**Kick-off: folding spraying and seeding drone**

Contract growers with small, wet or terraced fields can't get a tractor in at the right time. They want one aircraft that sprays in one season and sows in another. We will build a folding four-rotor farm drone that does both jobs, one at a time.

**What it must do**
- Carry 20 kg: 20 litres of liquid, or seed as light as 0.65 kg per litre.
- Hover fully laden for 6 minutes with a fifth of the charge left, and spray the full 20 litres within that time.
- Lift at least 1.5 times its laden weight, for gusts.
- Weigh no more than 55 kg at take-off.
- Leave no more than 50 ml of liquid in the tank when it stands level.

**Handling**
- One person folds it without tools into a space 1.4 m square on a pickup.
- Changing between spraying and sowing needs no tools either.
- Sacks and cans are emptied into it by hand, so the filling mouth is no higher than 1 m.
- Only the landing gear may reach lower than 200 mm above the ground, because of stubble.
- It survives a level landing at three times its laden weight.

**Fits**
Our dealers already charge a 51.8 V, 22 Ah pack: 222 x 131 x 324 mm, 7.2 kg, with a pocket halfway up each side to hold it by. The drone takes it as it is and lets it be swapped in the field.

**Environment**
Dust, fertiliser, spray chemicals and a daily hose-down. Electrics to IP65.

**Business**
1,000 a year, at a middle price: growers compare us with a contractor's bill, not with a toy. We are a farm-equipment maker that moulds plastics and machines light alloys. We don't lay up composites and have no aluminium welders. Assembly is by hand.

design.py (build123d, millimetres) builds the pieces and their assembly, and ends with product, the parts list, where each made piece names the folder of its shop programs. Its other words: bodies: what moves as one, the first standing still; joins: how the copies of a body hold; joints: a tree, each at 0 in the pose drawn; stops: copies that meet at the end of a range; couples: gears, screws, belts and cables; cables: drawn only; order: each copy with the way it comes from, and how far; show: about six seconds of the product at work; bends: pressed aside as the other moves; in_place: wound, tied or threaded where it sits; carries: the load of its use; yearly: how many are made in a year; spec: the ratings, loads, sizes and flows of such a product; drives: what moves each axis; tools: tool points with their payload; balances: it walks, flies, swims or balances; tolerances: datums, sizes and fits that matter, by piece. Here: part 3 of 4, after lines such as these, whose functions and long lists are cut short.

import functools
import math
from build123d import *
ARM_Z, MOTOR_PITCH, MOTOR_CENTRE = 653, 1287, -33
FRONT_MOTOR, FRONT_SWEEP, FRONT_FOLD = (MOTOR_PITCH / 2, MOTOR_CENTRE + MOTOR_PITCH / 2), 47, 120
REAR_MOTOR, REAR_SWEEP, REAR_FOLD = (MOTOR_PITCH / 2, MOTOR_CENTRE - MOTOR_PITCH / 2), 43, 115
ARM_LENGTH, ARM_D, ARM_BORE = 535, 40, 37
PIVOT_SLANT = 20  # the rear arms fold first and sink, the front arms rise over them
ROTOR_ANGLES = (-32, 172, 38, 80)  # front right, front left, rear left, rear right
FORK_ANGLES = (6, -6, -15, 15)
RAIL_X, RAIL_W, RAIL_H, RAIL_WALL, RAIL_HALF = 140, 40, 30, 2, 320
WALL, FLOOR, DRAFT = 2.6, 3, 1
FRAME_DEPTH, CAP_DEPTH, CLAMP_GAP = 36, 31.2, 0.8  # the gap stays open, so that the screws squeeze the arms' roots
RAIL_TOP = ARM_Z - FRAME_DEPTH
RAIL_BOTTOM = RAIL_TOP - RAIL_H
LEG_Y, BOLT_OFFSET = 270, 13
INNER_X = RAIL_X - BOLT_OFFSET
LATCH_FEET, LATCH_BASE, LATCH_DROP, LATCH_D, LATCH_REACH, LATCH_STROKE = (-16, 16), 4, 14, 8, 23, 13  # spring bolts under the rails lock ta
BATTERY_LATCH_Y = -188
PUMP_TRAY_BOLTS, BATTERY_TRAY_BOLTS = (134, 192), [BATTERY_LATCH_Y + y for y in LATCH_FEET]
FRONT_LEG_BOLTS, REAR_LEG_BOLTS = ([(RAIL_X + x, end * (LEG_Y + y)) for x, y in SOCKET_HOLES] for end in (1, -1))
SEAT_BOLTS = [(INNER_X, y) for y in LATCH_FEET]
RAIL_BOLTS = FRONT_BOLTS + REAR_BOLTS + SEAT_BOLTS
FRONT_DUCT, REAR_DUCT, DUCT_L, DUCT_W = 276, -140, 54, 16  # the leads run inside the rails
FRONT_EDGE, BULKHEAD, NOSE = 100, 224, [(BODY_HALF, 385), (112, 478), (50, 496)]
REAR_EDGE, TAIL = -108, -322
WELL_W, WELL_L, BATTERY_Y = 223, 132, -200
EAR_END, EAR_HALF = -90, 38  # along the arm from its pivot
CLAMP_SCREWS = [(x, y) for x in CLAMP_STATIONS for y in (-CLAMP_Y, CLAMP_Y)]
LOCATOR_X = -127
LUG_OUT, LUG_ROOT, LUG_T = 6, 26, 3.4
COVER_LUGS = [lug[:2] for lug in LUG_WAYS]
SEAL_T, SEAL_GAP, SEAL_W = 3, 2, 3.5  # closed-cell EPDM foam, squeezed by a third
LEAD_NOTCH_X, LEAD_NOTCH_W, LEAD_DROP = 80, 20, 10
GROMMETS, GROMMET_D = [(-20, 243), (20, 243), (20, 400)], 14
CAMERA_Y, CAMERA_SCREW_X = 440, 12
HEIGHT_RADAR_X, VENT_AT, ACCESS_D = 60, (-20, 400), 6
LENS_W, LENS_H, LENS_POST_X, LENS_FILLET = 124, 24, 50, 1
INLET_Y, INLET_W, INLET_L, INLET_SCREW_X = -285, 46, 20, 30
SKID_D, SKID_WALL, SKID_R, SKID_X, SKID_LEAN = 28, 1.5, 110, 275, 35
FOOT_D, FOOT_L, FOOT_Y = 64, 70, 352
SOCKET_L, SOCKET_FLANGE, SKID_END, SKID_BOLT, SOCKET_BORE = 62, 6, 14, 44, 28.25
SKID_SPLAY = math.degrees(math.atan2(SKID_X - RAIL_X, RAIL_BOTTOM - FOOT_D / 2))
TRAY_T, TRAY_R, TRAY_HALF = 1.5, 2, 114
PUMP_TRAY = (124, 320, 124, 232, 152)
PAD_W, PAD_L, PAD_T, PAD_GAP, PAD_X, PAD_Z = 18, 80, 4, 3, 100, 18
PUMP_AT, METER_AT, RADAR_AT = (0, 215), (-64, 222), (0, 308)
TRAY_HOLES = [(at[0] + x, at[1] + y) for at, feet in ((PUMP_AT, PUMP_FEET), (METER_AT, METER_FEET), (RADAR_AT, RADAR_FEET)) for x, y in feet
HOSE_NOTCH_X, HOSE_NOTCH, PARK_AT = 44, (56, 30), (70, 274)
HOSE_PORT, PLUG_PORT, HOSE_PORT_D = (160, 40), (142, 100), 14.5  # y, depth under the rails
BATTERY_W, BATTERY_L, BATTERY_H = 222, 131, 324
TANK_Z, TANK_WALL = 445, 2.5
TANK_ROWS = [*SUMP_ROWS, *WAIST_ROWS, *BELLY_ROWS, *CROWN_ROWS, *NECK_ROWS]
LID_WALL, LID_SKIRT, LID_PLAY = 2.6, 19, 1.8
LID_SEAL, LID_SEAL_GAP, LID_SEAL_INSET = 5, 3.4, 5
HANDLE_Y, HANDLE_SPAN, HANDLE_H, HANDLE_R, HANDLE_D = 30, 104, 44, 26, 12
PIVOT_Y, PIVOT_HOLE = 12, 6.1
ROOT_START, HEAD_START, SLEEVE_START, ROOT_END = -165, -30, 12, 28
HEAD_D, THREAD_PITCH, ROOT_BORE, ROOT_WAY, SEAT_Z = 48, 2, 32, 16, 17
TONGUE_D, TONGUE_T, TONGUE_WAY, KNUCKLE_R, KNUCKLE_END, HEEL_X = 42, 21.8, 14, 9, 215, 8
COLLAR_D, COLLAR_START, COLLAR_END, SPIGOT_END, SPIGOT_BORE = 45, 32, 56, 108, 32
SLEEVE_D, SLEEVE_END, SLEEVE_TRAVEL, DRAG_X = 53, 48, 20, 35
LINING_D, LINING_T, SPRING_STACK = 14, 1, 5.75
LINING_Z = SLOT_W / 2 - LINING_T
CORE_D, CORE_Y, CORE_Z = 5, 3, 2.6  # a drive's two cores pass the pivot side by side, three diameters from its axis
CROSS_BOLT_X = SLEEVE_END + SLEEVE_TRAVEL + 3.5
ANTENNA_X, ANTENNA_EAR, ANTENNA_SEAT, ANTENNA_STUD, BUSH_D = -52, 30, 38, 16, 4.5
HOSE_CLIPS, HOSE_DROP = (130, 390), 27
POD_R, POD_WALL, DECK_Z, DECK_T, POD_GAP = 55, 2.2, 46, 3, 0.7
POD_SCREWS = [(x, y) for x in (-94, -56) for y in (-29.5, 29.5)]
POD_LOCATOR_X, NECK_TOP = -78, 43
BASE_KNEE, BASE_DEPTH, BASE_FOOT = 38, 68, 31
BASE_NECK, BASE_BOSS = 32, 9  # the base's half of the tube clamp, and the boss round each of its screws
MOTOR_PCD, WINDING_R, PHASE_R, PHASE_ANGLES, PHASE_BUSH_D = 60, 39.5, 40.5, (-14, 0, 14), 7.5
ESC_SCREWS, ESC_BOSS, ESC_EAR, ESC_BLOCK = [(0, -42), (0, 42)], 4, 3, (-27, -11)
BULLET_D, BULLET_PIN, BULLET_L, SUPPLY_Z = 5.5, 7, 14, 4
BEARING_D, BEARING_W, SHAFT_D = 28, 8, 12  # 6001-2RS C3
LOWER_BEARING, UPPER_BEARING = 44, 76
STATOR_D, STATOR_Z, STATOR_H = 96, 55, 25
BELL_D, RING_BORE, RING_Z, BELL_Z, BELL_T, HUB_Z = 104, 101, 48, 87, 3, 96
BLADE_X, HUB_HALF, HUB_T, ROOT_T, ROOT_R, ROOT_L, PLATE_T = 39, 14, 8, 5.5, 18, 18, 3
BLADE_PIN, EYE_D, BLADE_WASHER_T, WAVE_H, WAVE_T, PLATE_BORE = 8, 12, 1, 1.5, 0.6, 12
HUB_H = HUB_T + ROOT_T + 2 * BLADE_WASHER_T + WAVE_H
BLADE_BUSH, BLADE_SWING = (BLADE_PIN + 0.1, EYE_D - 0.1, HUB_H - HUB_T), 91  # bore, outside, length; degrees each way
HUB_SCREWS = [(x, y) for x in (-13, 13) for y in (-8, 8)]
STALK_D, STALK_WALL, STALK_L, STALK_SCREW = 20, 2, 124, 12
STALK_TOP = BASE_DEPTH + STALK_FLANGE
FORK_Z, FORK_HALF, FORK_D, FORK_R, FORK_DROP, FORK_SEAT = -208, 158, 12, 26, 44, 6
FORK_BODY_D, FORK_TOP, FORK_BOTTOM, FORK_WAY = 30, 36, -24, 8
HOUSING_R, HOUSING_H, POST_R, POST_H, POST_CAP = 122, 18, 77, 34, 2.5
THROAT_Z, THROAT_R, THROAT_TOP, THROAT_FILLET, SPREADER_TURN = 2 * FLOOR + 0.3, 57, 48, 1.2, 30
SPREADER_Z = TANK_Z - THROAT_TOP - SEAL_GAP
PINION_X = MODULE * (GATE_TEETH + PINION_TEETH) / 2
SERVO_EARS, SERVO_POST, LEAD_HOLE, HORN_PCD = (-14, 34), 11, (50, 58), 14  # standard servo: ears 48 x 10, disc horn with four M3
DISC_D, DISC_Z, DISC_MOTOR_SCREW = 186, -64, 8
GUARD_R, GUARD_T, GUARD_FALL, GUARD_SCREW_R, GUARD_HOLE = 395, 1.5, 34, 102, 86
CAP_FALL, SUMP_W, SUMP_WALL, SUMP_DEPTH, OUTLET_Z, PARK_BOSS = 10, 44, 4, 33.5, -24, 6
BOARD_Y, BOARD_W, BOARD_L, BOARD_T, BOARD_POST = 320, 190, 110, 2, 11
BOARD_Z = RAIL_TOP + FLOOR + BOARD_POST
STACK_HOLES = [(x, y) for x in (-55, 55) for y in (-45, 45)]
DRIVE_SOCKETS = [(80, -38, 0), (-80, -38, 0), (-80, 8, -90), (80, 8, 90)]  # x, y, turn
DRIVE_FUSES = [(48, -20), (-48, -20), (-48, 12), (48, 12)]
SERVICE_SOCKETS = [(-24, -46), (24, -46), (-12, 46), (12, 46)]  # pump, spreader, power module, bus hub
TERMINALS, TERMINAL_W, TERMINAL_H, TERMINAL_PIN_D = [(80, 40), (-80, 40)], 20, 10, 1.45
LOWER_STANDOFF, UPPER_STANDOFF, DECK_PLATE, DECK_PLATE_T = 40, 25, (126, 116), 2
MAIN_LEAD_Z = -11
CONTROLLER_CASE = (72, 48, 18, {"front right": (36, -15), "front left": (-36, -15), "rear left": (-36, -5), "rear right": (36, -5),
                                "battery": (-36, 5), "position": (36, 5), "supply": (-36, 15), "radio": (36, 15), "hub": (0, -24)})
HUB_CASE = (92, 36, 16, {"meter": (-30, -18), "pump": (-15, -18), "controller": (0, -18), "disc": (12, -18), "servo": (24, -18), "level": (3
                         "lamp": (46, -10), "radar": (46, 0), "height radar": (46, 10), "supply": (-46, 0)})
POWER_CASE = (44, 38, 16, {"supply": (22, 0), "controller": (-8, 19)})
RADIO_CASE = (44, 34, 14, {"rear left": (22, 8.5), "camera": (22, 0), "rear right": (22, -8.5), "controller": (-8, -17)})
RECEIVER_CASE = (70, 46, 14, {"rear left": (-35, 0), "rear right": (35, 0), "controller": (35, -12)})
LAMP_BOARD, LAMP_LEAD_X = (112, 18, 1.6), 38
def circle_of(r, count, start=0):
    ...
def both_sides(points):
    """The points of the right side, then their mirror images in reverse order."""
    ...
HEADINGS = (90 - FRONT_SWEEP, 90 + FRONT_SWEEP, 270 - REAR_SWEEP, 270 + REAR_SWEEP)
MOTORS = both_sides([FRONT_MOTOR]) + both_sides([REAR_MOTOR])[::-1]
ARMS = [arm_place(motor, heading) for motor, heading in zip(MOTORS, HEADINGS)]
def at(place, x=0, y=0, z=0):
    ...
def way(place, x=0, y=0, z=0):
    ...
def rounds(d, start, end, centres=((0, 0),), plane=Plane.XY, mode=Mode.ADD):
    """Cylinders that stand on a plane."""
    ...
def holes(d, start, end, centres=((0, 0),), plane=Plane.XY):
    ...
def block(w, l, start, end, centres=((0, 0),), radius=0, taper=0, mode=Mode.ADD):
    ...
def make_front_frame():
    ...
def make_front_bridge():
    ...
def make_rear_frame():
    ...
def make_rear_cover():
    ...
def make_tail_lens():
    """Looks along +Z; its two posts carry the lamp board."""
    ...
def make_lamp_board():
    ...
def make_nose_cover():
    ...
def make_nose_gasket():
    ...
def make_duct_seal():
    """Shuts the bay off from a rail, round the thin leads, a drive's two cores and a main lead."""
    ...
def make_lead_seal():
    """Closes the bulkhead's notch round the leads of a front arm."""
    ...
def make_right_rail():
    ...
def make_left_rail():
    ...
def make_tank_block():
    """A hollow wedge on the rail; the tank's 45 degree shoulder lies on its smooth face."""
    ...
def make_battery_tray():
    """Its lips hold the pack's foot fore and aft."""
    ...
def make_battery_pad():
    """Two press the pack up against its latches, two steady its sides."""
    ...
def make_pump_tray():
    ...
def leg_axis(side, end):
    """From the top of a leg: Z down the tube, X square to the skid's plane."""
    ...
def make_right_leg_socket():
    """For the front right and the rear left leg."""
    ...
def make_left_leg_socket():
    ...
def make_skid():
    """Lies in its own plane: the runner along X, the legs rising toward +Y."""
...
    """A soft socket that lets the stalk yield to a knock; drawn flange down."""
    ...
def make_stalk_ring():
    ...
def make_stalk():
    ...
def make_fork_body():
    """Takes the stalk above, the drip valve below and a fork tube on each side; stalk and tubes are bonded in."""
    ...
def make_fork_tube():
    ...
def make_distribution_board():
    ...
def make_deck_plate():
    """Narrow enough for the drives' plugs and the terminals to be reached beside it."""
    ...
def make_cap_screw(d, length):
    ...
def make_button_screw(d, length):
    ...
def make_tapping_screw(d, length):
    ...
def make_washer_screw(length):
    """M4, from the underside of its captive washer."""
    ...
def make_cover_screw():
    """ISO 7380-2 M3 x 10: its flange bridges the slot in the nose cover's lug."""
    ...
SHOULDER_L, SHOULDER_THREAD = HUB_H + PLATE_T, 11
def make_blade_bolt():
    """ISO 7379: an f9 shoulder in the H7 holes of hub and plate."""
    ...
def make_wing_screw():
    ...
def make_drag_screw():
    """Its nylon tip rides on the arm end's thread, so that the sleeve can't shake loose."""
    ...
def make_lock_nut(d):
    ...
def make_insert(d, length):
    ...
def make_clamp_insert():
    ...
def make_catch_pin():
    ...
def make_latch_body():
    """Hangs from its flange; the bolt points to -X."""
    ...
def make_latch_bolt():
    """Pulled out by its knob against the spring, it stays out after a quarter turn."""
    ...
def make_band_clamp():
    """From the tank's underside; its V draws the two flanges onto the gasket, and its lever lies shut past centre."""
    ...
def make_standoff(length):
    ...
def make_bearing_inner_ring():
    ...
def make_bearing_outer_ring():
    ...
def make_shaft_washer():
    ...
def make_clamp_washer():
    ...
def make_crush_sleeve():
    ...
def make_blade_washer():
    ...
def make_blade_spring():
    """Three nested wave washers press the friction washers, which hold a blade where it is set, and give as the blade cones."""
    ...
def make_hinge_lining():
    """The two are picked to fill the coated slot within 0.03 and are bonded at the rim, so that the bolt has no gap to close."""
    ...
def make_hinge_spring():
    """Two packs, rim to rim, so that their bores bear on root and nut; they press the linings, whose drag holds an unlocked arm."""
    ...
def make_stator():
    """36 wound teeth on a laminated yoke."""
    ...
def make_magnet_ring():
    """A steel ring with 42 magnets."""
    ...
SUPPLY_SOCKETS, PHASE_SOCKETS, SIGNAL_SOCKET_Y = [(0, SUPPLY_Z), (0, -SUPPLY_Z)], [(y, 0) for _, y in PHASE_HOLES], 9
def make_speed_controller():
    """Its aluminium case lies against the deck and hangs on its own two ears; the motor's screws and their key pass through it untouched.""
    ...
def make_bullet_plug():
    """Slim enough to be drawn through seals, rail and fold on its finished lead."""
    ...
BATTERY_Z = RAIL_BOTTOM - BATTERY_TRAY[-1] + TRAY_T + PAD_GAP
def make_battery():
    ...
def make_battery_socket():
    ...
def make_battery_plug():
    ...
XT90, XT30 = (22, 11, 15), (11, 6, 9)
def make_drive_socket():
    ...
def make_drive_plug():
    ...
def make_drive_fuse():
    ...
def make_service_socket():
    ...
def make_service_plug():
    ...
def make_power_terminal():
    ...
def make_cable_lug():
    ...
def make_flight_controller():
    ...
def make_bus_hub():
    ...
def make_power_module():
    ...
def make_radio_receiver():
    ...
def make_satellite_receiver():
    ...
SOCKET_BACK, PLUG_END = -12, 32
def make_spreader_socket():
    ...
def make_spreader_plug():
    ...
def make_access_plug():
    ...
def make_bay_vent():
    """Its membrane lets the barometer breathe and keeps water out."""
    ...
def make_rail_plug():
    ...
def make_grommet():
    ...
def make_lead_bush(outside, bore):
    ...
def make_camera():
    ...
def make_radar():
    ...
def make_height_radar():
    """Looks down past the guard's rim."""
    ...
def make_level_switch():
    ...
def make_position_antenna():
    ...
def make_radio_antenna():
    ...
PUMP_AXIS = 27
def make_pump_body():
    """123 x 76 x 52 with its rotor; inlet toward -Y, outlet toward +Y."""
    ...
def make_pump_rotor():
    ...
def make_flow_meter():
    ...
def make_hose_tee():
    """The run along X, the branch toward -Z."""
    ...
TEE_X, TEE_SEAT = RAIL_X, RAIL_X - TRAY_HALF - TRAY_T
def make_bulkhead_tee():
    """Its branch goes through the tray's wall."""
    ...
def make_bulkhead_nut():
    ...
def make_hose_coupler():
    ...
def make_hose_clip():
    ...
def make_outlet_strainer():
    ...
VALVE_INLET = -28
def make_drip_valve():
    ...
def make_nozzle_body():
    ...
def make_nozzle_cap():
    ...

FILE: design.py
def make_servo_case():
    middle = [(0, sum(SERVO_EARS) / 2)]
    with BuildPart() as part:
        block(20, 40, -41, -3, middle, 2)
        block(18, 56, -SERVO_POST - 2.5, -SERVO_POST, middle, 2)
        holes(6.1, -12, -3)
        holes(3.2, -SERVO_POST - 2.5, -SERVO_POST, SERVO_HOLES)
    return part.part


PINION_Z = FLOOR + 0.3


def make_servo_output():
    with BuildPart() as part:
        rounds(6, -12, PINION_Z + FLOOR)
        rounds(20, PINION_Z - 5, PINION_Z)
        holes(3, PINION_Z - 5, PINION_Z, HORN_SCREWS)
    return part.part


def make_disc_motor():
    with BuildPart() as part:
        rounds(36, -44, 0)
        chamfer(part.edges().group_by(Axis.Z)[0], 2)
        holes(8.1, -44, -24)
        holes(3, -7, 0, circle_of(DISC_MOTOR_SCREW, 3))
    return part.part


def make_disc_shaft():
    with BuildPart() as part:
        rounds(8, -45, -24)
        extrude(flatted(8, 3, DISC_Z + 2.5), -45 - DISC_Z - 2.5)
        holes(4, DISC_Z, DISC_Z + 12.5)
    return part.part


# ---------------------------------------------------------------- places

OVER, TO_X, TO_Y = Rot(180, 0, 0), Rot(0, 90, 0), Rot(-90, 0, 0)
UP, DOWN = [0, 0, 1], [0, 0, -1]


def spots(places, points, z=0, turn=Location()):
    return [place * Pos(x, y, z) * turn for place in (places if isinstance(places, list) else [places]) for x, y in points]


def each(places, shift):
    return [place * shift for place in places]


WORLD = Location()
SIDES = ("front right", "front left", "rear left", "rear right")
FOLDS = (FRONT_FOLD, FRONT_FOLD, REAR_FOLD, REAR_FOLD)
SPINS = (1, -1, 1, -1)
HINGES = [arm * Rot(roll, 0, 0) for arm, roll in zip(ARMS, (180 - PIVOT_SLANT, PIVOT_SLANT, 180 + PIVOT_SLANT, -PIVOT_SLANT))]
UPRIGHT = (OVER, WORLD, OVER, WORLD)
PIVOTS = [hinge * Pos(0, PIVOT_Y, 0) * turn for hinge, turn in zip(HINGES, UPRIGHT)]
CROSS_BOLTS = [hinge * Pos(CROSS_BOLT_X, 0, 0) * turn for hinge, turn in zip(HINGES, UPRIGHT)]
SLEEVES = [hinge * turn for hinge, turn in zip(HINGES, UPRIGHT)]
DRAG_SCREWS = each(SLEEVES, Pos(DRAG_X, 0, SLEEVE_D / 2))
PODS = each(ARMS, Pos(ARM_LENGTH, 0, 0))
BASES = each(PODS, OVER)
BULLETS = [Pos(x, y, z) * Rot(0, turn, 0) for x, turn, sockets in zip(ESC_BLOCK, (-90, 90), (SUPPLY_SOCKETS, PHASE_SOCKETS)) for y, z in sockets]
ROTORS = [Pos(*motor, ARM_Z) * Rot(0, 0, angle) for motor, angle in zip(MOTORS, ROTOR_ANGLES)]
BLADES = [[rotor * Rot(0, 0, turn) * Pos(BLADE_X, 0, HUB_Z + HUB_T + BLADE_WASHER_T + ROOT_T / 2) for turn in (0, 180)] for rotor in ROTORS]
ALL_BLADES = sum(BLADES, [])
FORKS = [Pos(*motor, ARM_Z + FORK_Z) * Rot(0, 0, angle) for motor, angle in zip(MOTORS, FORK_ANGLES)]
FORK_TUBES = [fork * Rot(0, 0, turn) for fork in FORKS for turn in (0, 180)]
NOZZLES = each(FORK_TUBES, Pos(FORK_HALF, 0, -FORK_DROP))
VALVES = each(PODS, Pos(0, 0, FORK_Z + FORK_BOTTOM))
COUPLERS = each(PODS, Pos(-62, 0, -80) * Rot(0, -45, 0))
ANTENNAS = each(ARMS[2:], Pos(ANTENNA_X, 0, 0))
LOWER, UPPER = Pos(0, 0, ARM_Z) * Rot(0, 180, 0), Pos(0, 0, ARM_Z + CLAMP_GAP)
BODY_TOP = ARM_Z + CLAMP_GAP + CAP_DEPTH
SKIDS = [Rot(0, 0, turn) * Pos(SKID_X, 0, FOOT_D / 2) * Rot(0, -SKID_SPLAY, 0) * Plane.YZ.location for turn in (0, 180)]
LEGS = [[Rot(0, 0, turn) * Pos(RAIL_X, end * LEG_Y, RAIL_BOTTOM) * leg_axis(1, end) for turn in (0, 180)] for end in (1, -1)]
LEG_BOLTS = each(LEGS[0] + LEGS[1], Pos(0, 0, SKID_BOLT) * TO_X)
TRAY_BOLTS = both_sides([(INNER_X, y) for y in (*PUMP_TRAY_BOLTS, *BATTERY_TRAY_BOLTS)])
LATCH_NAMES = [f"{side} {held} latch" for held in ("tank", "battery") for side in ("right", "left")]
LATCHES = [Pos(0, y, RAIL_BOTTOM - under) * Rot(0, 0, turn) * Pos(INNER_X, 0, 0) for y, under in ((0, 0), (BATTERY_LATCH_Y, TRAY_T)) for turn in (0, 180)]
LATCH_BOLTS = each(LATCHES, Pos(0, 0, -LATCH_DROP))
TANK_TOP = TANK_Z + TANK_ROWS[-1][0]
LID = Pos(0, 0, TANK_TOP + LID_SEAL_GAP - LID_SKIRT)
CATCH_NAMES = [f"{side} lid catch" for side in ("right", "front", "left", "rear")]
LID_CATCHES = [LID * place * Plane.XZ.location for place in CATCHES]
SPREADER = Pos(0, 0, SPREADER_Z) * Rot(0, 0, SPREADER_TURN)
SERVO = SPREADER * Pos(PINION_X, 0, 0)
PUMP_FLOOR = RAIL_BOTTOM - PUMP_TRAY[-1] + TRAY_T
PUMP, METER, RADAR = (Pos(*place, PUMP_FLOOR) for place in (PUMP_AT, METER_AT, RADAR_AT))
SPRAY_CAP = Pos(*PARK_AT, PUMP_FLOOR - TRAY_T - PARK_BOSS - SUMP_DEPTH) * OVER
STRAINER, LEVEL_SWITCH = SPRAY_CAP * OUTLET.location, SPRAY_CAP * PROBE.location
SPREADER_PLUG = Pos(TRAY_HALF + TRAY_T, PLUG_PORT[0], RAIL_BOTTOM - PLUG_PORT[1]) * TO_X
HOSE_Z = RAIL_BOTTOM - HOSE_PORT[1]
TEES = [Pos(METER_AT[0], HOSE_PORT[0], HOSE_Z)] + [Pos(side * TEE_X, HOSE_PORT[0], HOSE_Z) * Rot(0, side * 90, 90) for side in (1, -1)]
BATTERY = Pos(0, BATTERY_Y, BATTERY_Z)
BATTERY_PADS = [BATTERY * Rot(0, 0, turn) * place for place in (Pos(PAD_X, 0, -PAD_GAP), Pos(-TRAY_HALF, 0, PAD_Z) * TO_X) for turn in (0, 180)]
INLET = Pos(0, INLET_Y, BODY_TOP)
TAIL_LENS = UPPER * Pos(0, TAIL, 0) * Rot(90, 0, 0)
LAMP = TAIL_LENS * Pos(0, LENS_H / 2, -8 - LAMP_BOARD[2])
BOARD = Pos(0, BOARD_Y, BOARD_Z + BOARD_T)
DRIVE_PLUGS = [BOARD * Pos(x, y, 0) * Rot(0, 0, turn) for x, y, turn in DRIVE_SOCKETS]
LUGS = [BOARD * Pos(x, y, TERMINAL_H) * Rot(0, 0, 180 * (x < 0)) for x, y in TERMINALS]
LOWER_DECK = BOARD * Pos(0, 0, LOWER_STANDOFF + DECK_PLATE_T)
UPPER_DECK = LOWER_DECK * Pos(0, 0, UPPER_STANDOFF + DECK_PLATE_T)
CONTROLLER = LOWER_DECK * Pos(0, -22, 0)
POWER_MODULE, RADIO = each([LOWER_DECK * Pos(x, 34, 0) for x in (-24, 24)], Rot(0, 0, 90))
BUS_HUB, RECEIVER = UPPER_DECK * Pos(0, -24, 0), UPPER_DECK * Pos(0, 28, 0)
CAMERA, HEIGHT_RADAR = (Pos(x, CAMERA_Y, RAIL_TOP) for x in (0, HEIGHT_RADAR_X))

if __name__ == "__main__":
    def placed(piece, places):
        return [place * piece for place in places]

    assembly = Compound(children=[
        Pos(RAIL_X, 0, RAIL_TOP - RAIL_H / 2) * make_right_rail(),  # Right rail-1
        Pos(-RAIL_X, 0, RAIL_TOP - RAIL_H / 2) * make_left_rail(),  # Left rail-1
        *placed(make_rail_plug(), spots([WORLD, Rot(0, 0, 180)], both_sides([(RAIL_X, RAIL_HALF)]), RAIL_TOP - RAIL_H / 2, TO_Y)),  # Rail plug
        LOWER * make_front_frame(),  # Front frame-1
        LOWER * make_rear_frame(),  # Rear frame-1
        UPPER * make_front_bridge(),  # Front bridge-1
        UPPER * make_rear_cover(),  # Rear cover-1
        *placed(make_access_plug(), spots(WORLD, both_sides(REAR_LEG_BOLTS), BODY_TOP)),  # Access plug
        *placed(make_clamp_insert(), spots(ARMS, CLAMP_SCREWS, -FRAME_DEPTH)),  # Clamp insert
        *placed(make_clamp_washer(), spots(ARMS, CLAMP_SCREWS, BODY_TOP - ARM_Z)),  # Clamp washer
        *placed(make_cap_screw(5, 65), spots(ARMS, CLAMP_SCREWS, BODY_TOP - ARM_Z + 1.2)),  # Clamp screw
        *placed(make_button_screw(4, 16), spots(ARMS, [(LOCATOR_X, 0)], BODY_TOP - ARM_Z)),  # Locating screw
        *placed(make_tank_block(), [Rot(0, 0, turn) * Pos(RAIL_X, 0, RAIL_TOP) for turn in (0, 180)]),  # Tank block
        *placed(make_insert(4, 8), spots(WORLD, both_sides(SEAT_BOLTS), RAIL_TOP + FLOOR, OVER)),  # Block insert
        *placed(make_latch_body(), LATCHES),  # Latch body
        *placed(make_latch_bolt(), LATCH_BOLTS),  # Latch bolt
        Pos(0, 0, RAIL_BOTTOM) * make_battery_tray(),  # Battery tray-1
        *placed(make_battery_pad(), BATTERY_PADS),  # Battery pad
        Pos(0, 0, RAIL_BOTTOM) * make_pump_tray(),  # Pump tray-1
        *placed(make_crush_sleeve(), spots(WORLD, both_sides(RAIL_BOLTS), RAIL_BOTTOM + RAIL_WALL)),  # Crush sleeve
        *placed(make_washer_screw(40), spots(WORLD, both_sides(FRONT_LEG_BOLTS + REAR_LEG_BOLTS), RAIL_TOP + FLOOR)),  # Rail bolt
        *placed(make_washer_screw(45), spots(WORLD, TRAY_BOLTS, RAIL_TOP + FLOOR)),  # Tray bolt
        *placed(make_cap_screw(4, 45), spots(WORLD, both_sides(SEAT_BOLTS), RAIL_BOTTOM - LATCH_BASE, OVER)),  # Block bolt
        *placed(make_lock_nut(4), [Pos(x, y, RAIL_BOTTOM - TRAY_T - LATCH_BASE * (y < 0)) * OVER for x, y in TRAY_BOLTS]),  # Rail nut
        Pos(0, 0, ARM_Z + SEAL_GAP) * make_nose_cover(),  # Nose cover-1
        Pos(0, 0, ARM_Z) * make_nose_gasket(),  # Nose gasket-1

        *placed(make_insert(3, 6), spots(WORLD, COVER_LUGS, ARM_Z + SEAL_GAP) + spots(BOARD, STACK_HOLES, -BOARD_T)),  # Bay insert
        *placed(make_cover_screw(), spots(WORLD, COVER_LUGS, ARM_Z + SEAL_GAP + LUG_T)),  # Cover screw
        *placed(make_lead_seal(), spots(WORLD, both_sides([(LEAD_NOTCH_X, BULKHEAD + 3)]), ARM_Z - LEAD_DROP, Rot(90, 0, 0))),  # Lead seal
        *placed(make_duct_seal(), [Pos(0, FRONT_DUCT, RAIL_TOP + FLOOR + 1.5) * Rot(0, turn, 0) * Pos(RAIL_X, 0, 0) for turn in (0, 180)]),  # Duct seal
        *placed(make_grommet(), spots(WORLD, GROMMETS, RAIL_TOP)),  # Grommet
        Pos(*VENT_AT, RAIL_TOP) * make_bay_vent(),  # Bay vent-1
        TAIL_LENS * make_tail_lens(),  # Tail lens-1
        LAMP * make_lamp_board(),  # Lamp board-1
        *placed(make_tapping_screw(2.9, 9.5), spots(LAMP, both_sides([(LENS_POST_X, 0)]), 0, OVER)),  # Lamp screw
        *placed(make_skid(), SKIDS),  # Skid
        *placed(make_foot(), spots(SKIDS, both_sides([(FOOT_Y, 0)]), 0, TO_X)),  # Foot
        *placed(make_right_leg_socket(), LEGS[0]),  # Right leg socket
        *placed(make_left_leg_socket(), LEGS[1]),  # Left leg socket
        *placed(make_button_screw(5, 45), each(LEG_BOLTS, Pos(0, 0, 17.55))),  # Leg bolt
        *placed(make_lock_nut(5), each(LEG_BOLTS, OVER * Pos(0, 0, 17.55))),  # Leg nut
        *placed(make_front_root(), HINGES[:2]),  # Front root
        *placed(make_rear_root(), HINGES[2:]),  # Rear root
        *placed(make_cap_screw(6, 50), each(PIVOTS, Pos(0, 0, SEAT_Z))),  # Hinge bolt
        *placed(make_hinge_spring(), each(PIVOTS, OVER * Pos(0, 0, SEAT_Z))),  # Hinge spring
        *placed(make_lock_nut(6), each(PIVOTS, OVER * Pos(0, 0, SEAT_Z + SPRING_STACK))),  # Hinge nut
        *placed(make_hinge_lining(), [pivot * turn * Pos(0, 0, LINING_Z) for pivot in PIVOTS for turn in (WORLD, OVER)]),  # Hinge lining
        *placed(make_arm_end(), HINGES),  # Arm end
        *placed(make_lock_sleeve(), SLEEVES),  # Lock sleeve
        *placed(make_drag_screw(), DRAG_SCREWS),  # Drag screw
        *placed(make_arm_tube(), each(HINGES, Pos(COLLAR_END, 0, 0))),  # Arm tube
        *placed(make_cap_screw(4, 50), each(CROSS_BOLTS, Pos(0, 0, ARM_D / 2))),  # Arm bolt
        *placed(make_lock_nut(4), each(CROSS_BOLTS, OVER * Pos(0, 0, ARM_D / 2) * Rot(0, 0, 90))),  # Arm nut
        *placed(make_hose_clip(), spots(ARMS, [(x, 0) for x in HOSE_CLIPS])),  # Hose clip
        *placed(make_lead_bush(BUSH_D, 3), each(ANTENNAS + each(ANTENNAS, OVER), Pos(0, 0, ARM_D / 2))),  # Lead bush
        *placed(make_antenna_clamp(), ANTENNAS + each(ANTENNAS, OVER)),  # Antenna clamp
        *placed(make_cap_screw(4, 16), spots(ANTENNAS + each(ANTENNAS, OVER), [(0, ANTENNA_EAR)], 4.5)),  # Antenna bolt
        *placed(make_position_antenna(), each(ANTENNAS, Pos(0, 0, ANTENNA_SEAT))),  # Position antenna
        *placed(make_radio_antenna(), each(ANTENNAS, OVER * Pos(0, 0, ANTENNA_SEAT))),  # Radio antenna
        *placed(make_motor_mount(), PODS),  # Motor mount
        *placed(make_pod_base(), BASES),  # Pod base
        *placed(make_beacon_lens(), BASES),  # Beacon lens
        *placed(make_pod_gasket(), each(PODS, Pos(0, 0, -1))),  # Pod gasket
        *placed(make_washer_screw(40), spots(BASES, POD_SCREWS, BASE_NECK)),  # Pod screw
        *placed(make_button_screw(4, 25), each(PODS, Pos(POD_LOCATOR_X, 0, NECK_TOP))),  # Levelling screw
        *placed(make_speed_controller(), PODS),  # Speed controller
        *placed(make_button_screw(3, 8), spots(PODS, ESC_SCREWS, ESC_SEAT - ESC_EAR, OVER)),  # Controller screw
        *placed(make_bullet_plug(), [pod * bullet for pod in PODS for bullet in BULLETS]),  # Bullet plug
        *placed(make_lead_bush(PHASE_BUSH_D, CORE_D), spots(PODS, PHASE_HOLES, DECK_Z)),  # Phase bush
        *placed(make_cap_screw(4, 10), spots(PODS, MOTOR_SCREWS, DECK_Z - DECK_T, OVER)),  # Motor screw
        *placed(make_stator_carrier(), PODS),  # Stator carrier
        *placed(make_stator(), PODS),  # Stator
        *placed(make_bearing_outer_ring(), [pod * Pos(0, 0, z) for pod in PODS for z in (LOWER_BEARING, UPPER_BEARING)]),  # Bearing outer ring
        *placed(make_bearing_inner_ring(), [pod * Pos(0, 0, z) for pod in PODS for z in (LOWER_BEARING, UPPER_BEARING)]),  # Bearing inner ring
        *placed(make_bearing_spacer(), each(ROTORS, Pos(0, 0, LOWER_BEARING + BEARING_W))),  # Bearing spacer
        *placed(make_bell_shim(), each(ROTORS, Pos(0, 0, CARRIER_TOP))),  # Bell shim
        *placed(make_motor_shaft(), ROTORS),  # Motor shaft
        *placed(make_shaft_washer(), each(ROTORS, Pos(0, 0, LOWER_BEARING - 2))),  # Shaft washer
        *placed(make_cap_screw(5, 10), each(ROTORS, Pos(0, 0, LOWER_BEARING - 2) * OVER)),  # Shaft screw
        *placed(make_bell(), ROTORS),  # Bell
        *placed(make_magnet_ring(), ROTORS),  # Magnet ring
        *placed(make_blade_hub(), each(ROTORS, Pos(0, 0, HUB_Z))),  # Blade hub
        *placed(make_hub_plate(), each(ROTORS, Pos(0, 0, HUB_Z + HUB_H))),  # Hub plate
        *placed(make_cap_screw(4, 30), spots(ROTORS, HUB_SCREWS, HUB_Z + HUB_H + PLATE_T)),  # Hub screw
        *placed(make_blade_bolt(), spots(ROTORS, BLADE_PIVOTS, HUB_Z, OVER)),  # Blade bolt
        *placed(make_lock_nut(6), spots(ROTORS, BLADE_PIVOTS, HUB_Z + SHOULDER_L)),  # Blade nut
        *placed(make_blade_bush(), spots(ROTORS, BLADE_PIVOTS, HUB_Z + HUB_T)),  # Blade bush
        *placed(make_blade_spring(), spots(ROTORS, BLADE_PIVOTS, HUB_Z + HUB_H - WAVE_H / 2)),  # Blade spring
        *placed(make_blade_washer(), [blade * Pos(0, 0, z) for z in (-ROOT_T / 2 - BLADE_WASHER_T, ROOT_T / 2) for blade in ALL_BLADES]),  # Blade washer
        *placed(make_anticlockwise_blade(), BLADES[0] + BLADES[2]),  # Anticlockwise blade
        *placed(make_clockwise_blade(), BLADES[1] + BLADES[3]),  # Clockwise blade
        *placed(make_root_strap(), each(ALL_BLADES, IN_BLADE)),  # Root strap
        *placed(make_stalk_root(), each(BASES, Pos(0, 0, BASE_DEPTH))),  # Stalk root
        *placed(make_stalk_ring(), each(BASES, Pos(0, 0, STALK_TOP))),  # Stalk ring
        *placed(make_tapping_screw(2.9, 16), spots(BASES, STALK_SCREWS, STALK_TOP + 2)),  # Stalk screw
        *placed(make_stalk(), each(BASES, Pos(0, 0, STALK_TOP))),  # Stalk
        *placed(make_tapping_screw(2.9, 9.5), each(BASES, Pos(14, 0, STALK_TOP + STALK_SCREW) * TO_X)),  # Stalk retainer
        *placed(make_fork_body(), FORKS),  # Fork body
        *placed(make_fork_tube(), FORK_TUBES),  # Fork tube
        *placed(make_nozzle_body(), NOZZLES),  # Nozzle body
        *placed(make_nozzle_cap(), NOZZLES),  # Nozzle cap
        *placed(make_drip_valve(), VALVES),  # Drip valve
        *placed(make_hose_coupler(), COUPLERS),  # Hose coupler
        Pos(0, 0, TANK_Z) * make_tank(),  # Tank-1
        LID * make_lid(),  # Lid-1
        *placed(make_lid_catch(), LID_CATCHES),  # Lid catch
        *placed(make_catch_pin(), spots(LID_CATCHES, [CATCH_PIVOT], -CATCH_SPAN / 2)),  # Catch pin
        LID * Pos(0, 0, LID_SKIRT - LID_SEAL) * make_lid_gasket(),  # Lid gasket-1
        LID * Pos(0, HANDLE_Y, LID_SKIRT + LID_WALL) * Plane.YZ.location * make_handle(),  # Handle-1
        *placed(make_button_screw(4, 10), spots(LID, HANDLE_FEET, LID_SKIRT, OVER)),  # Handle screw
        LEVEL_SWITCH * make_level_switch(),  # Level switch-1
        SPRAY_CAP * make_spray_cap(),  # Spray cap-1
        Pos(*PARK_AT, PUMP_FLOOR - TRAY_T) * make_insert(5, PARK_BOSS),  # Cap insert-1
        Pos(*PARK_AT, PUMP_FLOOR) * make_wing_screw(),  # Wing screw-1
        Pos(0, 0, TANK_Z) * make_band_clamp(),  # Band clamp-1
        *placed(make_throat_gasket(), [SPREADER * Pos(0, 0, THROAT_TOP), SPRAY_CAP]),  # Throat gasket
        SPREADER * make_throat(),  # Throat-1
        STRAINER * make_outlet_strainer(),  # Outlet strainer-1
        *placed(make_insert(4, 8), spots(SPREADER, SPREADER_POSTS, POST_H, OVER)),  # Throat insert
        SPREADER * Pos(0, 0, FLOOR) * make_gate(),  # Gate-1
        SPREADER * make_spreader_housing(),  # Spreader housing-1
        *placed(make_cap_screw(4, 10), spots(SPREADER, SPREADER_POSTS, POST_H - POST_CAP, OVER)),  # Spreader screw
        SERVO * make_servo_case(),  # Servo case-1
        SERVO * make_servo_output(),  # Servo output-1
        *placed(make_tapping_screw(2.9, 9.5), spots(SPREADER, SERVO_SCREWS, -SERVO_POST - 2.5, OVER)),  # Servo screw
        SERVO * Pos(0, 0, PINION_Z) * make_pinion(),  # Pinion-1
        *placed(make_button_screw(3, 8), spots(SERVO, HORN_SCREWS, PINION_Z + FLOOR)),  # Pinion screw
        SPREADER * make_disc_motor(),  # Disc motor-1
        SPREADER * make_disc_shaft(),  # Disc shaft-1
        *placed(make_button_screw(3, 8), spots(SPREADER, circle_of(DISC_MOTOR_SCREW, 3), FLOOR)),  # Disc motor screw
        SPREADER * Pos(0, 0, DISC_Z) * make_spreader_disc(),  # Spreader disc-1
        SPREADER * Pos(0, 0, DISC_Z) * OVER * make_button_screw(4, 10),  # Disc screw-1
        SPREADER * Pos(0, 0, HOUSING_H) * make_gear_cover(),  # Gear cover-1
        *placed(make_tapping_screw(2.9, 9.5), spots(SPREADER, GUARD_SCREWS, HOUSING_H + TRAY_T)),  # Gear cover screw
        SPREADER * make_guard(),  # Guard-1
        *placed(make_tapping_screw(2.9, 9.5), spots(SPREADER, GUARD_SCREWS, -GUARD_T, OVER)),  # Guard screw
        PUMP * make_pump_body(),  # Pump body-1
        PUMP * Pos(0, 0, PUMP_AXIS) * make_pump_rotor(),  # Pump rotor-1
        METER * make_flow_meter(),  # Flow meter-1
        RADAR * make_radar(),  # Radar-1
        *placed(make_button_screw(4, 8), spots(WORLD, TRAY_HOLES, PUMP_FLOOR - TRAY_T, OVER)),  # Tray screw
        TEES[0] * make_hose_tee(),  # Hose tee-1
        *placed(make_bulkhead_tee(), TEES[1:]),  # Bulkhead tee
        *placed(make_bulkhead_nut(), each(each(TEES[1:], Pos(0, 0, -TEE_SEAT)) + [SPREADER_PLUG], Pos(0, 0, -TRAY_T) * OVER)),  # Bulkhead nut
        SPREADER_PLUG * make_spreader_socket(),  # Spreader socket-1
        SPREADER_PLUG * make_spreader_plug(),  # Spreader plug-1
        HEIGHT_RADAR * make_height_radar(),  # Height radar-1
        *placed(make_button_screw(3, 8), spots(HEIGHT_RADAR, both_sides([(CAMERA_SCREW_X, 0)]), FLOOR)),  # Radar screw
        CAMERA * make_camera(),  # Camera-1
        *placed(make_button_screw(3, 8), spots(CAMERA, both_sides([(CAMERA_SCREW_X, 0)]), FLOOR)),  # Camera screw
        BATTERY * make_battery(),  # Battery-1
        INLET * make_battery_socket(),  # Battery socket-1
        INLET * make_battery_plug(),  # Battery plug-1
        *placed(make_tapping_screw(2.9, 9.5), spots(INLET, both_sides([(INLET_SCREW_X, 0)]), 2)),  # Socket screw
        BOARD * Pos(0, 0, -BOARD_T) * make_distribution_board(),  # Distribution board-1
        *placed(make_drive_socket(), DRIVE_PLUGS),  # Drive socket
        *placed(make_drive_fuse(), spots(BOARD, DRIVE_FUSES)),  # Drive fuse
        *placed(make_drive_plug(), DRIVE_PLUGS),  # Drive plug
        *placed(make_service_socket(), spots(BOARD, SERVICE_SOCKETS)),  # Service socket
        *placed(make_service_plug(), spots(BOARD, SERVICE_SOCKETS)),  # Service plug
        *placed(make_power_terminal(), spots(BOARD, TERMINALS)),  # Power terminal
        *placed(make_cable_lug(), LUGS),  # Cable lug
        *placed(make_button_screw(8, 10), each(LUGS, Pos(0, 0, 2))),  # Terminal screw
        *placed(make_standoff(LOWER_STANDOFF), spots(BOARD, STACK_HOLES)),  # Lower standoff
        *placed(make_deck_plate(), each([LOWER_DECK, UPPER_DECK], Pos(0, 0, -DECK_PLATE_T))),  # Deck plate
        *placed(make_standoff(UPPER_STANDOFF), spots(LOWER_DECK, STACK_HOLES)),  # Upper standoff
        *placed(make_button_screw(3, 8), spots(UPPER_DECK, STACK_HOLES)),  # Plate screw
        CONTROLLER * make_flight_controller(),  # Flight controller-1
        POWER_MODULE * make_power_module(),  # Power module-1
        RADIO * make_radio_receiver(),  # Radio receiver-1
        RECEIVER * make_satellite_receiver(),  # Satellite receiver-1
        BUS_HUB * make_bus_hub(),  # Bus hub-1
    ])


# ---------------------------------------------------------------- cables and hoses

def cable(d, finish, corners):
    """A lead along corners, each a point of the frame or (body, point), rounded to 3.5 diameters where the legs allow."""
    bodies, points = zip(*((c[0], Vector(c[1])) if len(c) == 2 else ("frame", Vector(c)) for c in corners))
    legs = [b - a for a, b in zip(points, points[1:])]
    wanted = [0, *(max(3.5 * d * math.tan(math.radians(a.get_angle(b)) / 2), 2) for a, b in zip(legs, legs[1:])), 0]
    share = [1, *(min(1, (leg.length - 0.5) / max(a + b, 1)) for leg, a, b in zip(legs, wanted, wanted[1:])), 1]
    back = [w * min(a, b) for w, a, b in zip(wanted, share, share[1:])]
    through = []
    for k, leg in enumerate(legs):
        along = leg.normalized()
        through += [[bodies[k], list(points[k] + along * back[k]), list(along)], [bodies[k + 1], list(points[k + 1] - along * back[k + 1]), list(along)]]
    return {"d": d, "finish": finish, "through": through}


def on_side(k, points):
    """Points of the right side with their height over the arms' axes, taken to the side of arm k."""
    return [(math.copysign(1, MOTORS[k][0]) * x, y, ARM_Z + z) for x, y, z in points]


def through_arm(k, start, off_pivot, z):
    """From the speed controller, in waves that hold the fold's 32 mm of slack, past the cross bolt, and through tongue and root."""
    arm, turned, away = f"{SIDES[k]} arm", HINGES[k] * UPRIGHT[k], -1 if k % 2 else 1
    y = away * off_pivot
    waves = [at(turned, x, y + away * 12 * (-1) ** i, z) for i, x in enumerate(range(430, 130, -44))]
    inside = [*start, *waves, *(at(turned, x, y + away * 7.5, z) for x in (SPIGOT_END, CROSS_BOLT_X - 6)), at(turned, SPIGOT_FLOOR + 3, y, z), at(turned, HEEL_X, y, z)]
    return [*((arm, point) for point in inside), at(turned, -14, y, z), at(turned, ROOT_FLOOR - 30, y, z)]


def through_rail(lane):
    """The way of a thin lead from the rear frame to the nose bay, in one of four lanes."""
    x, lift = RAIL_X - 1.7 + 3.4 * (lane % 2), 3.4 * (lane // 2)
    return [(x, -134 + lift, -8), (x, -120 + lift, lift - 46), (x, 256 - lift, lift - 46), (x, 266 - lift, 16)]


def into(place, case, name, reach):
    """The last two corners of a lead that is plugged into a cased unit."""
    w, _, height, sockets = case
    x, y = sockets[name]
    out = (Vector(x, 0) if abs(x) == w / 2 else Vector(0, y)).normalized()
    return [at(place, *(Vector(x, y, height / 2) + out * step)) for step in (reach, -3.5)]


def to_controller(name, reach=58):
    return into(CONTROLLER, CONTROLLER_CASE, name, reach)


def to_hub(name, reach=28):
    return into(BUS_HUB, HUB_CASE, name, reach)


def drive_core(k, bullet, lane, finish):
    end = at(DRIVE_PLUGS[k], 0, -XT90[1] / 2, 1.5 * XT90[2] + lane)
    high, low = end[2] - ARM_Z, lane - LEAD_DROP
    if k < 2:
        inboard = [at(ARMS[k], -140, 0, lane - 5), *on_side(k, [(LEAD_NOTCH_X - 1.6, y, z) for y, z in ((85, low), (BULKHEAD + 14, low), (end[1] - 12, high))])]
    else:
        rail = [(141, -150, lane - 11), (142, -127, -57), (144.8, -80, -57), (143.5, 256, -57), (140, 292, high - lane), (140, end[1], high)]
        inboard = [at(ARMS[k], -160, 0, lane - 9), *on_side(k, [(x + lane, y, z) for x, y, z in rail])]
    start = [at(PODS[k] * bullet, z=BULLET_L + out) for out in (0, 16)]
    return cable(CORE_D, finish, through_arm(k, start, CORE_Y, lane) + inboard + [end])


def drive_leads(k):
    """Two supply cores, the CAN lead, and the motor's three phases."""
    arm, pod = f"{SIDES[k]} arm", PODS[k]
    if k < 2:
        signal = [at(ARMS[k], -160, 0, 2), *on_side(k, [(LEAD_NOTCH_X + 36, 118, 0), *((LEAD_NOTCH_X + 3.2, y, -LEAD_DROP) for y in (140, BULKHEAD + 10)), (94, 258, 28)])]
    else:
        signal = [at(ARMS[k], ROOT_START, 0, 0), *on_side(k, through_rail(0))]
    start = [at(pod, ESC_BLOCK[0] + out, SIGNAL_SOCKET_Y, 0) for out in (1, -24)]
    return [drive_core(k, BULLETS[0], CORE_Z, "red rubber"), drive_core(k, BULLETS[1], -CORE_Z, "black rubber"),
            cable(3, "grey rubber", through_arm(k, start, -1.4, 0) + signal + to_controller(SIDES[k])),
            *(cable(CORE_D, "black rubber", [(arm, point) for point in (at(pod, x, y, STATOR_Z - 2.5), at(pod, x, y, 0), at(pod * bullet, z=BULLET_L))])
              for (x, y), bullet in zip(PHASE_HOLES, BULLETS[2:]))]


def antenna_leads(k):
    out = 1 if k == 3 else -1
    mast = [at(ARMS[k], ANTENNA_X, 0, ANTENNA_SEAT - ANTENNA_STUD), at(ARMS[k], ANTENNA_X, 0, 10), at(ARMS[k], ROOT_START, 0, 9)]
    whip = [at(ARMS[k], ANTENNA_X, 0, ANTENNA_STUD - ANTENNA_SEAT), at(ARMS[k], ANTENNA_X, 0, -10), at(ARMS[k], EAR_END, out * 9, -8), at(ARMS[k], ROOT_START, out * 9, 0)]
    return [cable(2.5, "black rubber", mast + on_side(k, through_rail(2)) + into(RECEIVER, RECEIVER_CASE, SIDES[k], 70)),
            cable(2.5, "black rubber", whip + on_side(k, through_rail(1) + [(110, 394, 27)]) + into(RADIO, RADIO_CASE, SIDES[k], 18))]


def main_lead(k, finish):
    way_forward = [(INLET_W / 2, INLET_Y, MAIN_LEAD_Z), (138, INLET_Y - 2, MAIN_LEAD_Z), (128, -196, -21), (139, -168, -21), (138, -143, -59), (135, -90, -59), (135, 240, -59), (139, 278, -59), (141, 304, -16)]
    return cable(8, finish, on_side(k, way_forward) + [at(LUGS[3 - k], x, 0, 5) for x in (60, 26)])


def spray_hoses(k):
    arm, inside, low = f"{SIDES[k]} arm", 1 if k % 2 else -1, HOSE_Z - ARM_Z
    if k < 2:
        start = on_side(k, [(TEE_X, HOSE_PORT[0] + 20, low), (TEE_X, HOSE_PORT[0] + 52, low)])
    else:
        start = on_side(k, [(TEE_X, HOSE_PORT[0] - 20, low), (TEE_X, 110, low), (168, 50, -62), (168, -130, -62)])
    across = inside * (28 if k < 2 else 12)  # inside the slanted pivot's axis, so that folding slackens the hose
    feed = [at(ARMS[k], -40, across + inside * 10, -40), at(ARMS[k], -14, across, -40), (arm, at(ARMS[k], 40, 0.8 * across, -38)),
            (arm, at(ARMS[k], HOSE_CLIPS[0] - 30, 0, -HOSE_DROP - 4)), (arm, at(ARMS[k], HOSE_CLIPS[0] - 10, 0, -HOSE_DROP)),
            (arm, at(ARMS[k], HOSE_CLIPS[1] + 14, 0, -HOSE_DROP)), (arm, at(COUPLERS[k], z=36)), (arm, at(COUPLERS[k], z=18))]
    drop = [(arm, at(COUPLERS[k], z=-18)), (arm, at(COUPLERS[k], z=-48)), (arm, at(VALVES[k], VALVE_INLET, 0, 14))]
    return [cable(8, "clear", start + feed), cable(8, "clear", drop)]


def via(grommet, dx, dy, below=24, above=28):
    x, y = GROMMETS[grommet]
    return [(x + dx, y + dy, RAIL_TOP - below), (x + dx, y + dy, RAIL_TOP + above)]


def spreader_leads(d, finish, start, lane, onward):
    """Up through the housing's lead hole to the plug, and from its socket on into the nose."""
    x, y = LEAD_HOLE
    up = [at(SPREADER, *p) for p in (*start, (x + lane, y, -16), (x + lane, y, 14), (x + lane + 26, y + 22, 34))]
    across = [(56, 112, TANK_Z + 20 + lane), *(at(SPREADER_PLUG, -lane, dy, PLUG_END + out) for dy, out in ((-30, 18), (0, 18), (0, 0)))]
    return [cable(d, finish, up + across), cable(d, finish, [*(at(SPREADER_PLUG, -lane, 0, SOCKET_BACK - out) for out in (0, 40)), *onward])]

SERVICE_LEADS = [
    cable(4.5, "black rubber", [at(PUMP, 46, 0, 51), at(PUMP, 46, 0, 80), *via(0, -2.2, 0, 32, 29.5), at(BOARD, SERVICE_SOCKETS[0][0] + 1.8, SERVICE_SOCKETS[0][1] - 3, 13.5)]),
    cable(3, "grey rubber", [at(PUMP, 54, 0, 51), at(PUMP, 54, 0, 86), *via(0, 2.4, -2), *to_hub("pump")]),
    cable(3, "grey rubber", [at(METER, z=38), at(METER, z=80), *via(0, 2.4, 2), *to_hub("meter")]),
    *spreader_leads(4, "black rubber", [(18, 0, -8), (62, 8, -12)], -3.6, [*via(1, 2.1, 1.6, 32, 29.5), at(BOARD, SERVICE_SOCKETS[1][0] - 1.6, SERVICE_SOCKETS[1][1] - 3, 13.5)]),
    *spreader_leads(3, "grey rubber", [(18, 0, -14), (66, 6, -17)], 0, [*via(1, -1.6, -2.4), *to_hub("disc")]),
    *spreader_leads(4, "grey rubber", [(PINION_X, 30, -32), (PINION_X, 46, -32)], 3.6, [*via(1, -2.1, 1.6), *to_hub("servo")]),
    cable(3, "grey rubber", [at(LEVEL_SWITCH, z=16), at(LEVEL_SWITCH, z=32), *((25, 149, PUMP_FLOOR + z) for z in (-17, 70)), *via(1, 1.6, -2.4), *to_hub("level")]),
    cable(3, "black rubber", [at(RADAR, 20, 0, 74), at(RADAR, 20, 0, 120), *via(2, -2.4, -1.6), *on_side(0, [(50, 404, 18), (88, 390, 48)]), *to_hub("radar", 42)]),
    cable(3, "black rubber", [at(HEIGHT_RADAR, 0, -22, -8), at(HEIGHT_RADAR, 0, -38, -10), *via(2, 1.6, -2.4), *on_side(0, [(50, 399, 18), (76, 388, 44)]), *to_hub("height radar")]),
    cable(4, "black rubber", [at(CAMERA, 10, -15, -22), *via(2, 0.6, 2.4, 22), *into(RADIO, RADIO_CASE, "camera", 24)]),
    cable(3, "red rubber", [*(at(BOARD, SERVICE_SOCKETS[2][0], SERVICE_SOCKETS[2][1] + y, 13.5) for y in (3, 22)), *into(POWER_MODULE, POWER_CASE, "supply", 12)]),
    cable(3, "red rubber", [*(at(BOARD, SERVICE_SOCKETS[3][0], SERVICE_SOCKETS[3][1] + y, 13.5) for y in (3, 28)), at(BOARD, -76, 82, 24), at(BOARD, -76, 60, 66), *to_hub("supply")]),
    cable(3, "red rubber", into(POWER_MODULE, POWER_CASE, "controller", 30)[::-1] + to_controller("supply", 37)),
    cable(4, "grey rubber", into(RADIO, RADIO_CASE, "controller", 25)[::-1] + to_controller("radio", 30)),
    cable(4, "grey rubber", into(RECEIVER, RECEIVER_CASE, "controller", 62)[::-1] + to_controller("position")),
    cable(3, "grey rubber", to_hub("controller", 24)[::-1] + to_controller("hub", 20)),
    *(cable(1.5, finish, [at(LAMP, LAMP_LEAD_X, 2 * side), at(LAMP, LAMP_LEAD_X, 2 * side, -16),
                          *on_side(3, [(x + 0.8 * side, y, z) for x, y, z in ((124, -290, 12), (124, -168, 8), *through_rail(3))]), *to_hub("lamp", 40 + side)])
      for side, finish in ((1, "red rubber"), (-1, "black rubber")))]
BATTERY_LEADS = [*(cable(d, finish, [at(BATTERY, x, -52, BATTERY_H), at(BATTERY, x, -52, BATTERY_H + 30), at(INLET, end, 0, 82), at(INLET, end, 0, 22)])
                   for d, x, end, finish in ((8, 72, 16, "red rubber"), (8, 52, 0, "black rubber"), (3, 32, -17, "grey rubber"))),
                 main_lead(3, "red rubber"), main_lead(2, "black rubber"),
                 cable(3, "grey rubber", on_side(2, [(INLET_W / 2, INLET_Y, 4), (124, INLET_Y, 8), (124, -168, 8), *through_rail(3)]) + to_controller("battery", 70))]
# The middle tee and the couplers under the pods hang in their hoses; ties along rails and stalks are left out
PLUMBING = [
    cable(12, "clear", [at(STRAINER, z=22), at(STRAINER, z=117), at(PUMP, 0, -80, PUMP_AXIS), at(PUMP, 0, -38, PUMP_AXIS)]),
    cable(8, "clear", [at(PUMP, 0, 38, PUMP_AXIS), at(PUMP, 0, 70, PUMP_AXIS), at(METER, 0, 63, PUMP_AXIS), at(METER, 0, 28, PUMP_AXIS)]),
    cable(8, "clear", [at(METER, 0, -28, PUMP_AXIS), (METER_AT[0], HOSE_PORT[0], PUMP_FLOOR + PUMP_AXIS), at(TEES[0], z=-20)]),
    *(cable(8, "clear", [at(TEES[0], side * 20), at(tee, z=-TEE_SEAT - 8)]) for side, tee in zip((1, -1), TEES[1:]))]


# ---------------------------------------------------------------- product

def names(piece, count, first=1):
    return [f"{piece}-{first + i}" for i in range(count)]


def of_arm(k, *pieces, count=1):
    """The copies that belong to arm k."""
    return [name for piece in pieces for name in names(piece, count, k * count + 1)]


def root_of(k):
    return f"{'Front' if k < 2 else 'Rear'} root-{k % 2 + 1}"


def blades_of(k):
    return names("Anticlockwise blade" if SPINS[k] > 0 else "Clockwise blade", 2, k // 2 * 2 + 1)


def made(material, finish, *pieces, **more):
    return {piece: {"folder": piece.lower().replace(" ", "_"), "material": material, "finish": finish, **more} for piece in pieces}


def standard(name, *pieces):
    return {piece: {"bought": name, **({"material": "stainless steel 304"} if name[:3] in ("ISO", "TAP") else {})} for piece in pieces}


def unit(name, grams, finish="black plastic", **more):
    return {"bought": name, "grams": grams, "finish": finish, **more}


def thread(male, d, pitch, start, end):
    return {"male": male, "d": d, "pitch": pitch, "from": list(start), "to": list(end)}


def tapped(d, pitch, points, start, end):
    return [thread(False, d, pitch, (x, y, start), (x, y, end)) for x, y in points]


def put(copies, direction=UP, travel=60, **more):
    return {"put": copies if isinstance(copies, list) else [copies], "from": direction, "travel": travel, **more}


def group(name, first, *steps):
    return {"group": name, "steps": [{"put": first if isinstance(first, list) else [first]}, *steps]}


def hinge(name, on, place, axis=(0, 0, 1), **more):
    return {"name": name, "type": "hinge", "on": on, "moves": name, "at": at(place), "axis": way(place, *axis), **more}


def arm_bodies(k):
    side = SIDES[k]
    return {f"{side} arm": of_arm(k, "Arm end", "Arm tube", "Arm bolt", "Arm nut", "Motor mount", "Pod base", "Beacon lens", "Pod gasket", "Levelling screw", "Speed controller", "Stator carrier", "Stator",
                                  "Stalk root", "Stalk ring", "Stalk", "Stalk retainer", "Fork body", "Drip valve", "Hose coupler")
            + of_arm(k, "Hose clip", "Bearing outer ring", "Fork tube", "Nozzle body", "Nozzle cap", "Hinge lining", "Controller screw", count=2)
            + of_arm(k, "Stalk screw", "Phase bush", count=3) + of_arm(k, "Pod screw", "Motor screw", count=4) + of_arm(k, "Bullet plug", count=5),
            f"{side} sleeve": of_arm(k, "Lock sleeve", "Drag screw"),
            f"{side} rotor": of_arm(k, "Bell", "Magnet ring", "Motor shaft", "Bearing spacer", "Bell shim", "Shaft washer", "Shaft screw", "Blade hub", "Hub plate")
            + of_arm(k, "Bearing inner ring", "Blade bolt", "Blade nut", "Blade bush", "Blade spring", "Blade washer", count=2) + of_arm(k + 4, "Blade washer", count=2) + of_arm(k, "Hub screw", count=4),
            **{f"{side} blade {i + 1}": [blade, f"Root strap-{2 * k + i + 1}"] for i, blade in enumerate(blades_of(k))}}


def stowed(k):
    """The sleeve run back, and both blades laid inward along the arm."""
    turn = (HEADINGS[k] + 90 - SPINS[k] * 8 - ROTOR_ANGLES[k] + 180) % 360 - 180
    return {f"{SIDES[k]} sleeve": 360 * SLEEVE_TRAVEL / THREAD_PITCH, f"{SIDES[k]} rotor": turn, f"{SIDES[k]} blade 1": 88, f"{SIDES[k]} blade 2": -88}


def arm_joints(k):
    # Open, an arm is locked by its sleeve; folded, it stays by the linings that the hinge bolt's disc springs press on.
    side, other = SIDES[k], 3 - k
    return [hinge(f"{side} arm", "frame", HINGES[k] * Pos(0, PIVOT_Y, 0), range=[0, FOLDS[k]], holds_by=[root_of(k), f"Hinge lining-{2 * k + 1}"],
                  after={**stowed(k), **stowed(other), f"{SIDES[other]} arm": REAR_FOLD if k < 2 else 0}),
            {**hinge(f"{side} sleeve", f"{side} arm", HINGES[k] * Pos(SPIGOT_FLOOR, 0, 0), (1, 0, 0)), "type": "screw", "pitch": THREAD_PITCH, "range": [0, 360 * SLEEVE_TRAVEL / THREAD_PITCH],
             "holds_by": of_arm(k, "Drag screw", "Arm end")},
            hinge(f"{side} rotor", f"{side} arm", PODS[k] * Pos(0, 0, STATOR_Z)),
            *(hinge(f"{side} blade {i + 1}", f"{side} rotor", BLADES[k][i], range=[-BLADE_SWING, BLADE_SWING], holds_by=[f"Blade washer-{2 * k + i + 1}", blade]) for i, blade in enumerate(blades_of(k)))]


def arm_joins(k):
    # Stator and magnet ring also take retaining compound, and a nozzle body holds its tube by a toothed collet and an O-ring
    pairs = [("Arm end", "Arm tube", "glue"), ("Arm tube", "Pod base", "clamp"), ("Beacon lens", "Pod base", "glue"), ("Stator", "Stator carrier", "press"),
             ("Magnet ring", "Bell", "press"), ("Motor shaft", "Bell", "press"), ("Stalk", "Stalk root", "press"), ("Stalk", "Fork body", "glue")]
    joins = [[*of_arm(k, a, b), how] for a, b, how in pairs]
    for i in (2 * k + 1, 2 * k + 2):
        joins += [[f"Hose clip-{i}", f"Arm tube-{k + 1}", "clamp"], [f"Bearing outer ring-{i}", f"Stator carrier-{k + 1}", "press"],
                  [f"Fork tube-{i}", f"Fork body-{k + 1}", "glue"], [f"Nozzle body-{i}", f"Fork tube-{i}", "press"], [f"Hinge lining-{i}", f"Arm end-{k + 1}", "glue"]]
    return (joins + [[bush, f"Motor mount-{k + 1}", "press"] for bush in of_arm(k, "Phase bush", count=3)]
            + [[blade, strap, "overmould"] for blade, strap in zip(blades_of(k), of_arm(k, "Root strap", count=2))]
            + [[bullet, f"Speed controller-{k + 1}", "press"] for bullet in of_arm(k, "Bullet plug", count=5)])


def skid_steps(i):
    steps = [{"put": [foot], "along": f"Skid-{i + 1}"} for foot in of_arm(i, "Foot", count=2)]
    for j, hand in ((i, "Right"), (i + 2, "Left")):
        steps += [put(f"{hand} leg socket-{i + 1}", way(LEGS[j // 2][i], z=-1), 80), put(f"Leg bolt-{j + 1}", way(LEG_BOLTS[j], z=1)), put(f"Leg nut-{j + 1}", way(LEG_BOLTS[j], z=-1))]
    return [group(f"skid {i + 1}", f"Skid-{i + 1}", *steps), put(f"@skid {i + 1}", DOWN), put(of_arm(i, "Rail bolt", count=8), travel=110)]


def latch_steps(first):
    return [put([f"Latch body-{i}", f"Latch bolt-{i}"], way(LATCHES[i - 1], 1), 40) for i in (first, first + 1)]


def drawn_back(first):
    return {f"Latch bolt-{i}": way(LATCHES[i - 1], LATCH_STROKE) for i in (first, first + 1)}


def propeller_steps(k):
    def pair(piece, shift=0):
        return of_arm(k + shift, piece, count=2)

    return [*(group(f"moulded {blade}", strap, put(blade)) for blade, strap in zip(blades_of(k), pair("Root strap"))),
            group(f"{SIDES[k]} propeller", of_arm(k, "Blade hub"), put(pair("Blade bolt"), DOWN), put(pair("Blade bush")), put(pair("Blade washer")),
                  *(put(f"@moulded {blade}") for blade in blades_of(k)), put(pair("Blade washer", 4)), put(pair("Blade spring")), put(of_arm(k, "Hub plate")), put(pair("Blade nut"))),
            put(f"@{SIDES[k]} propeller"), put(of_arm(k, "Hub screw", count=4))]
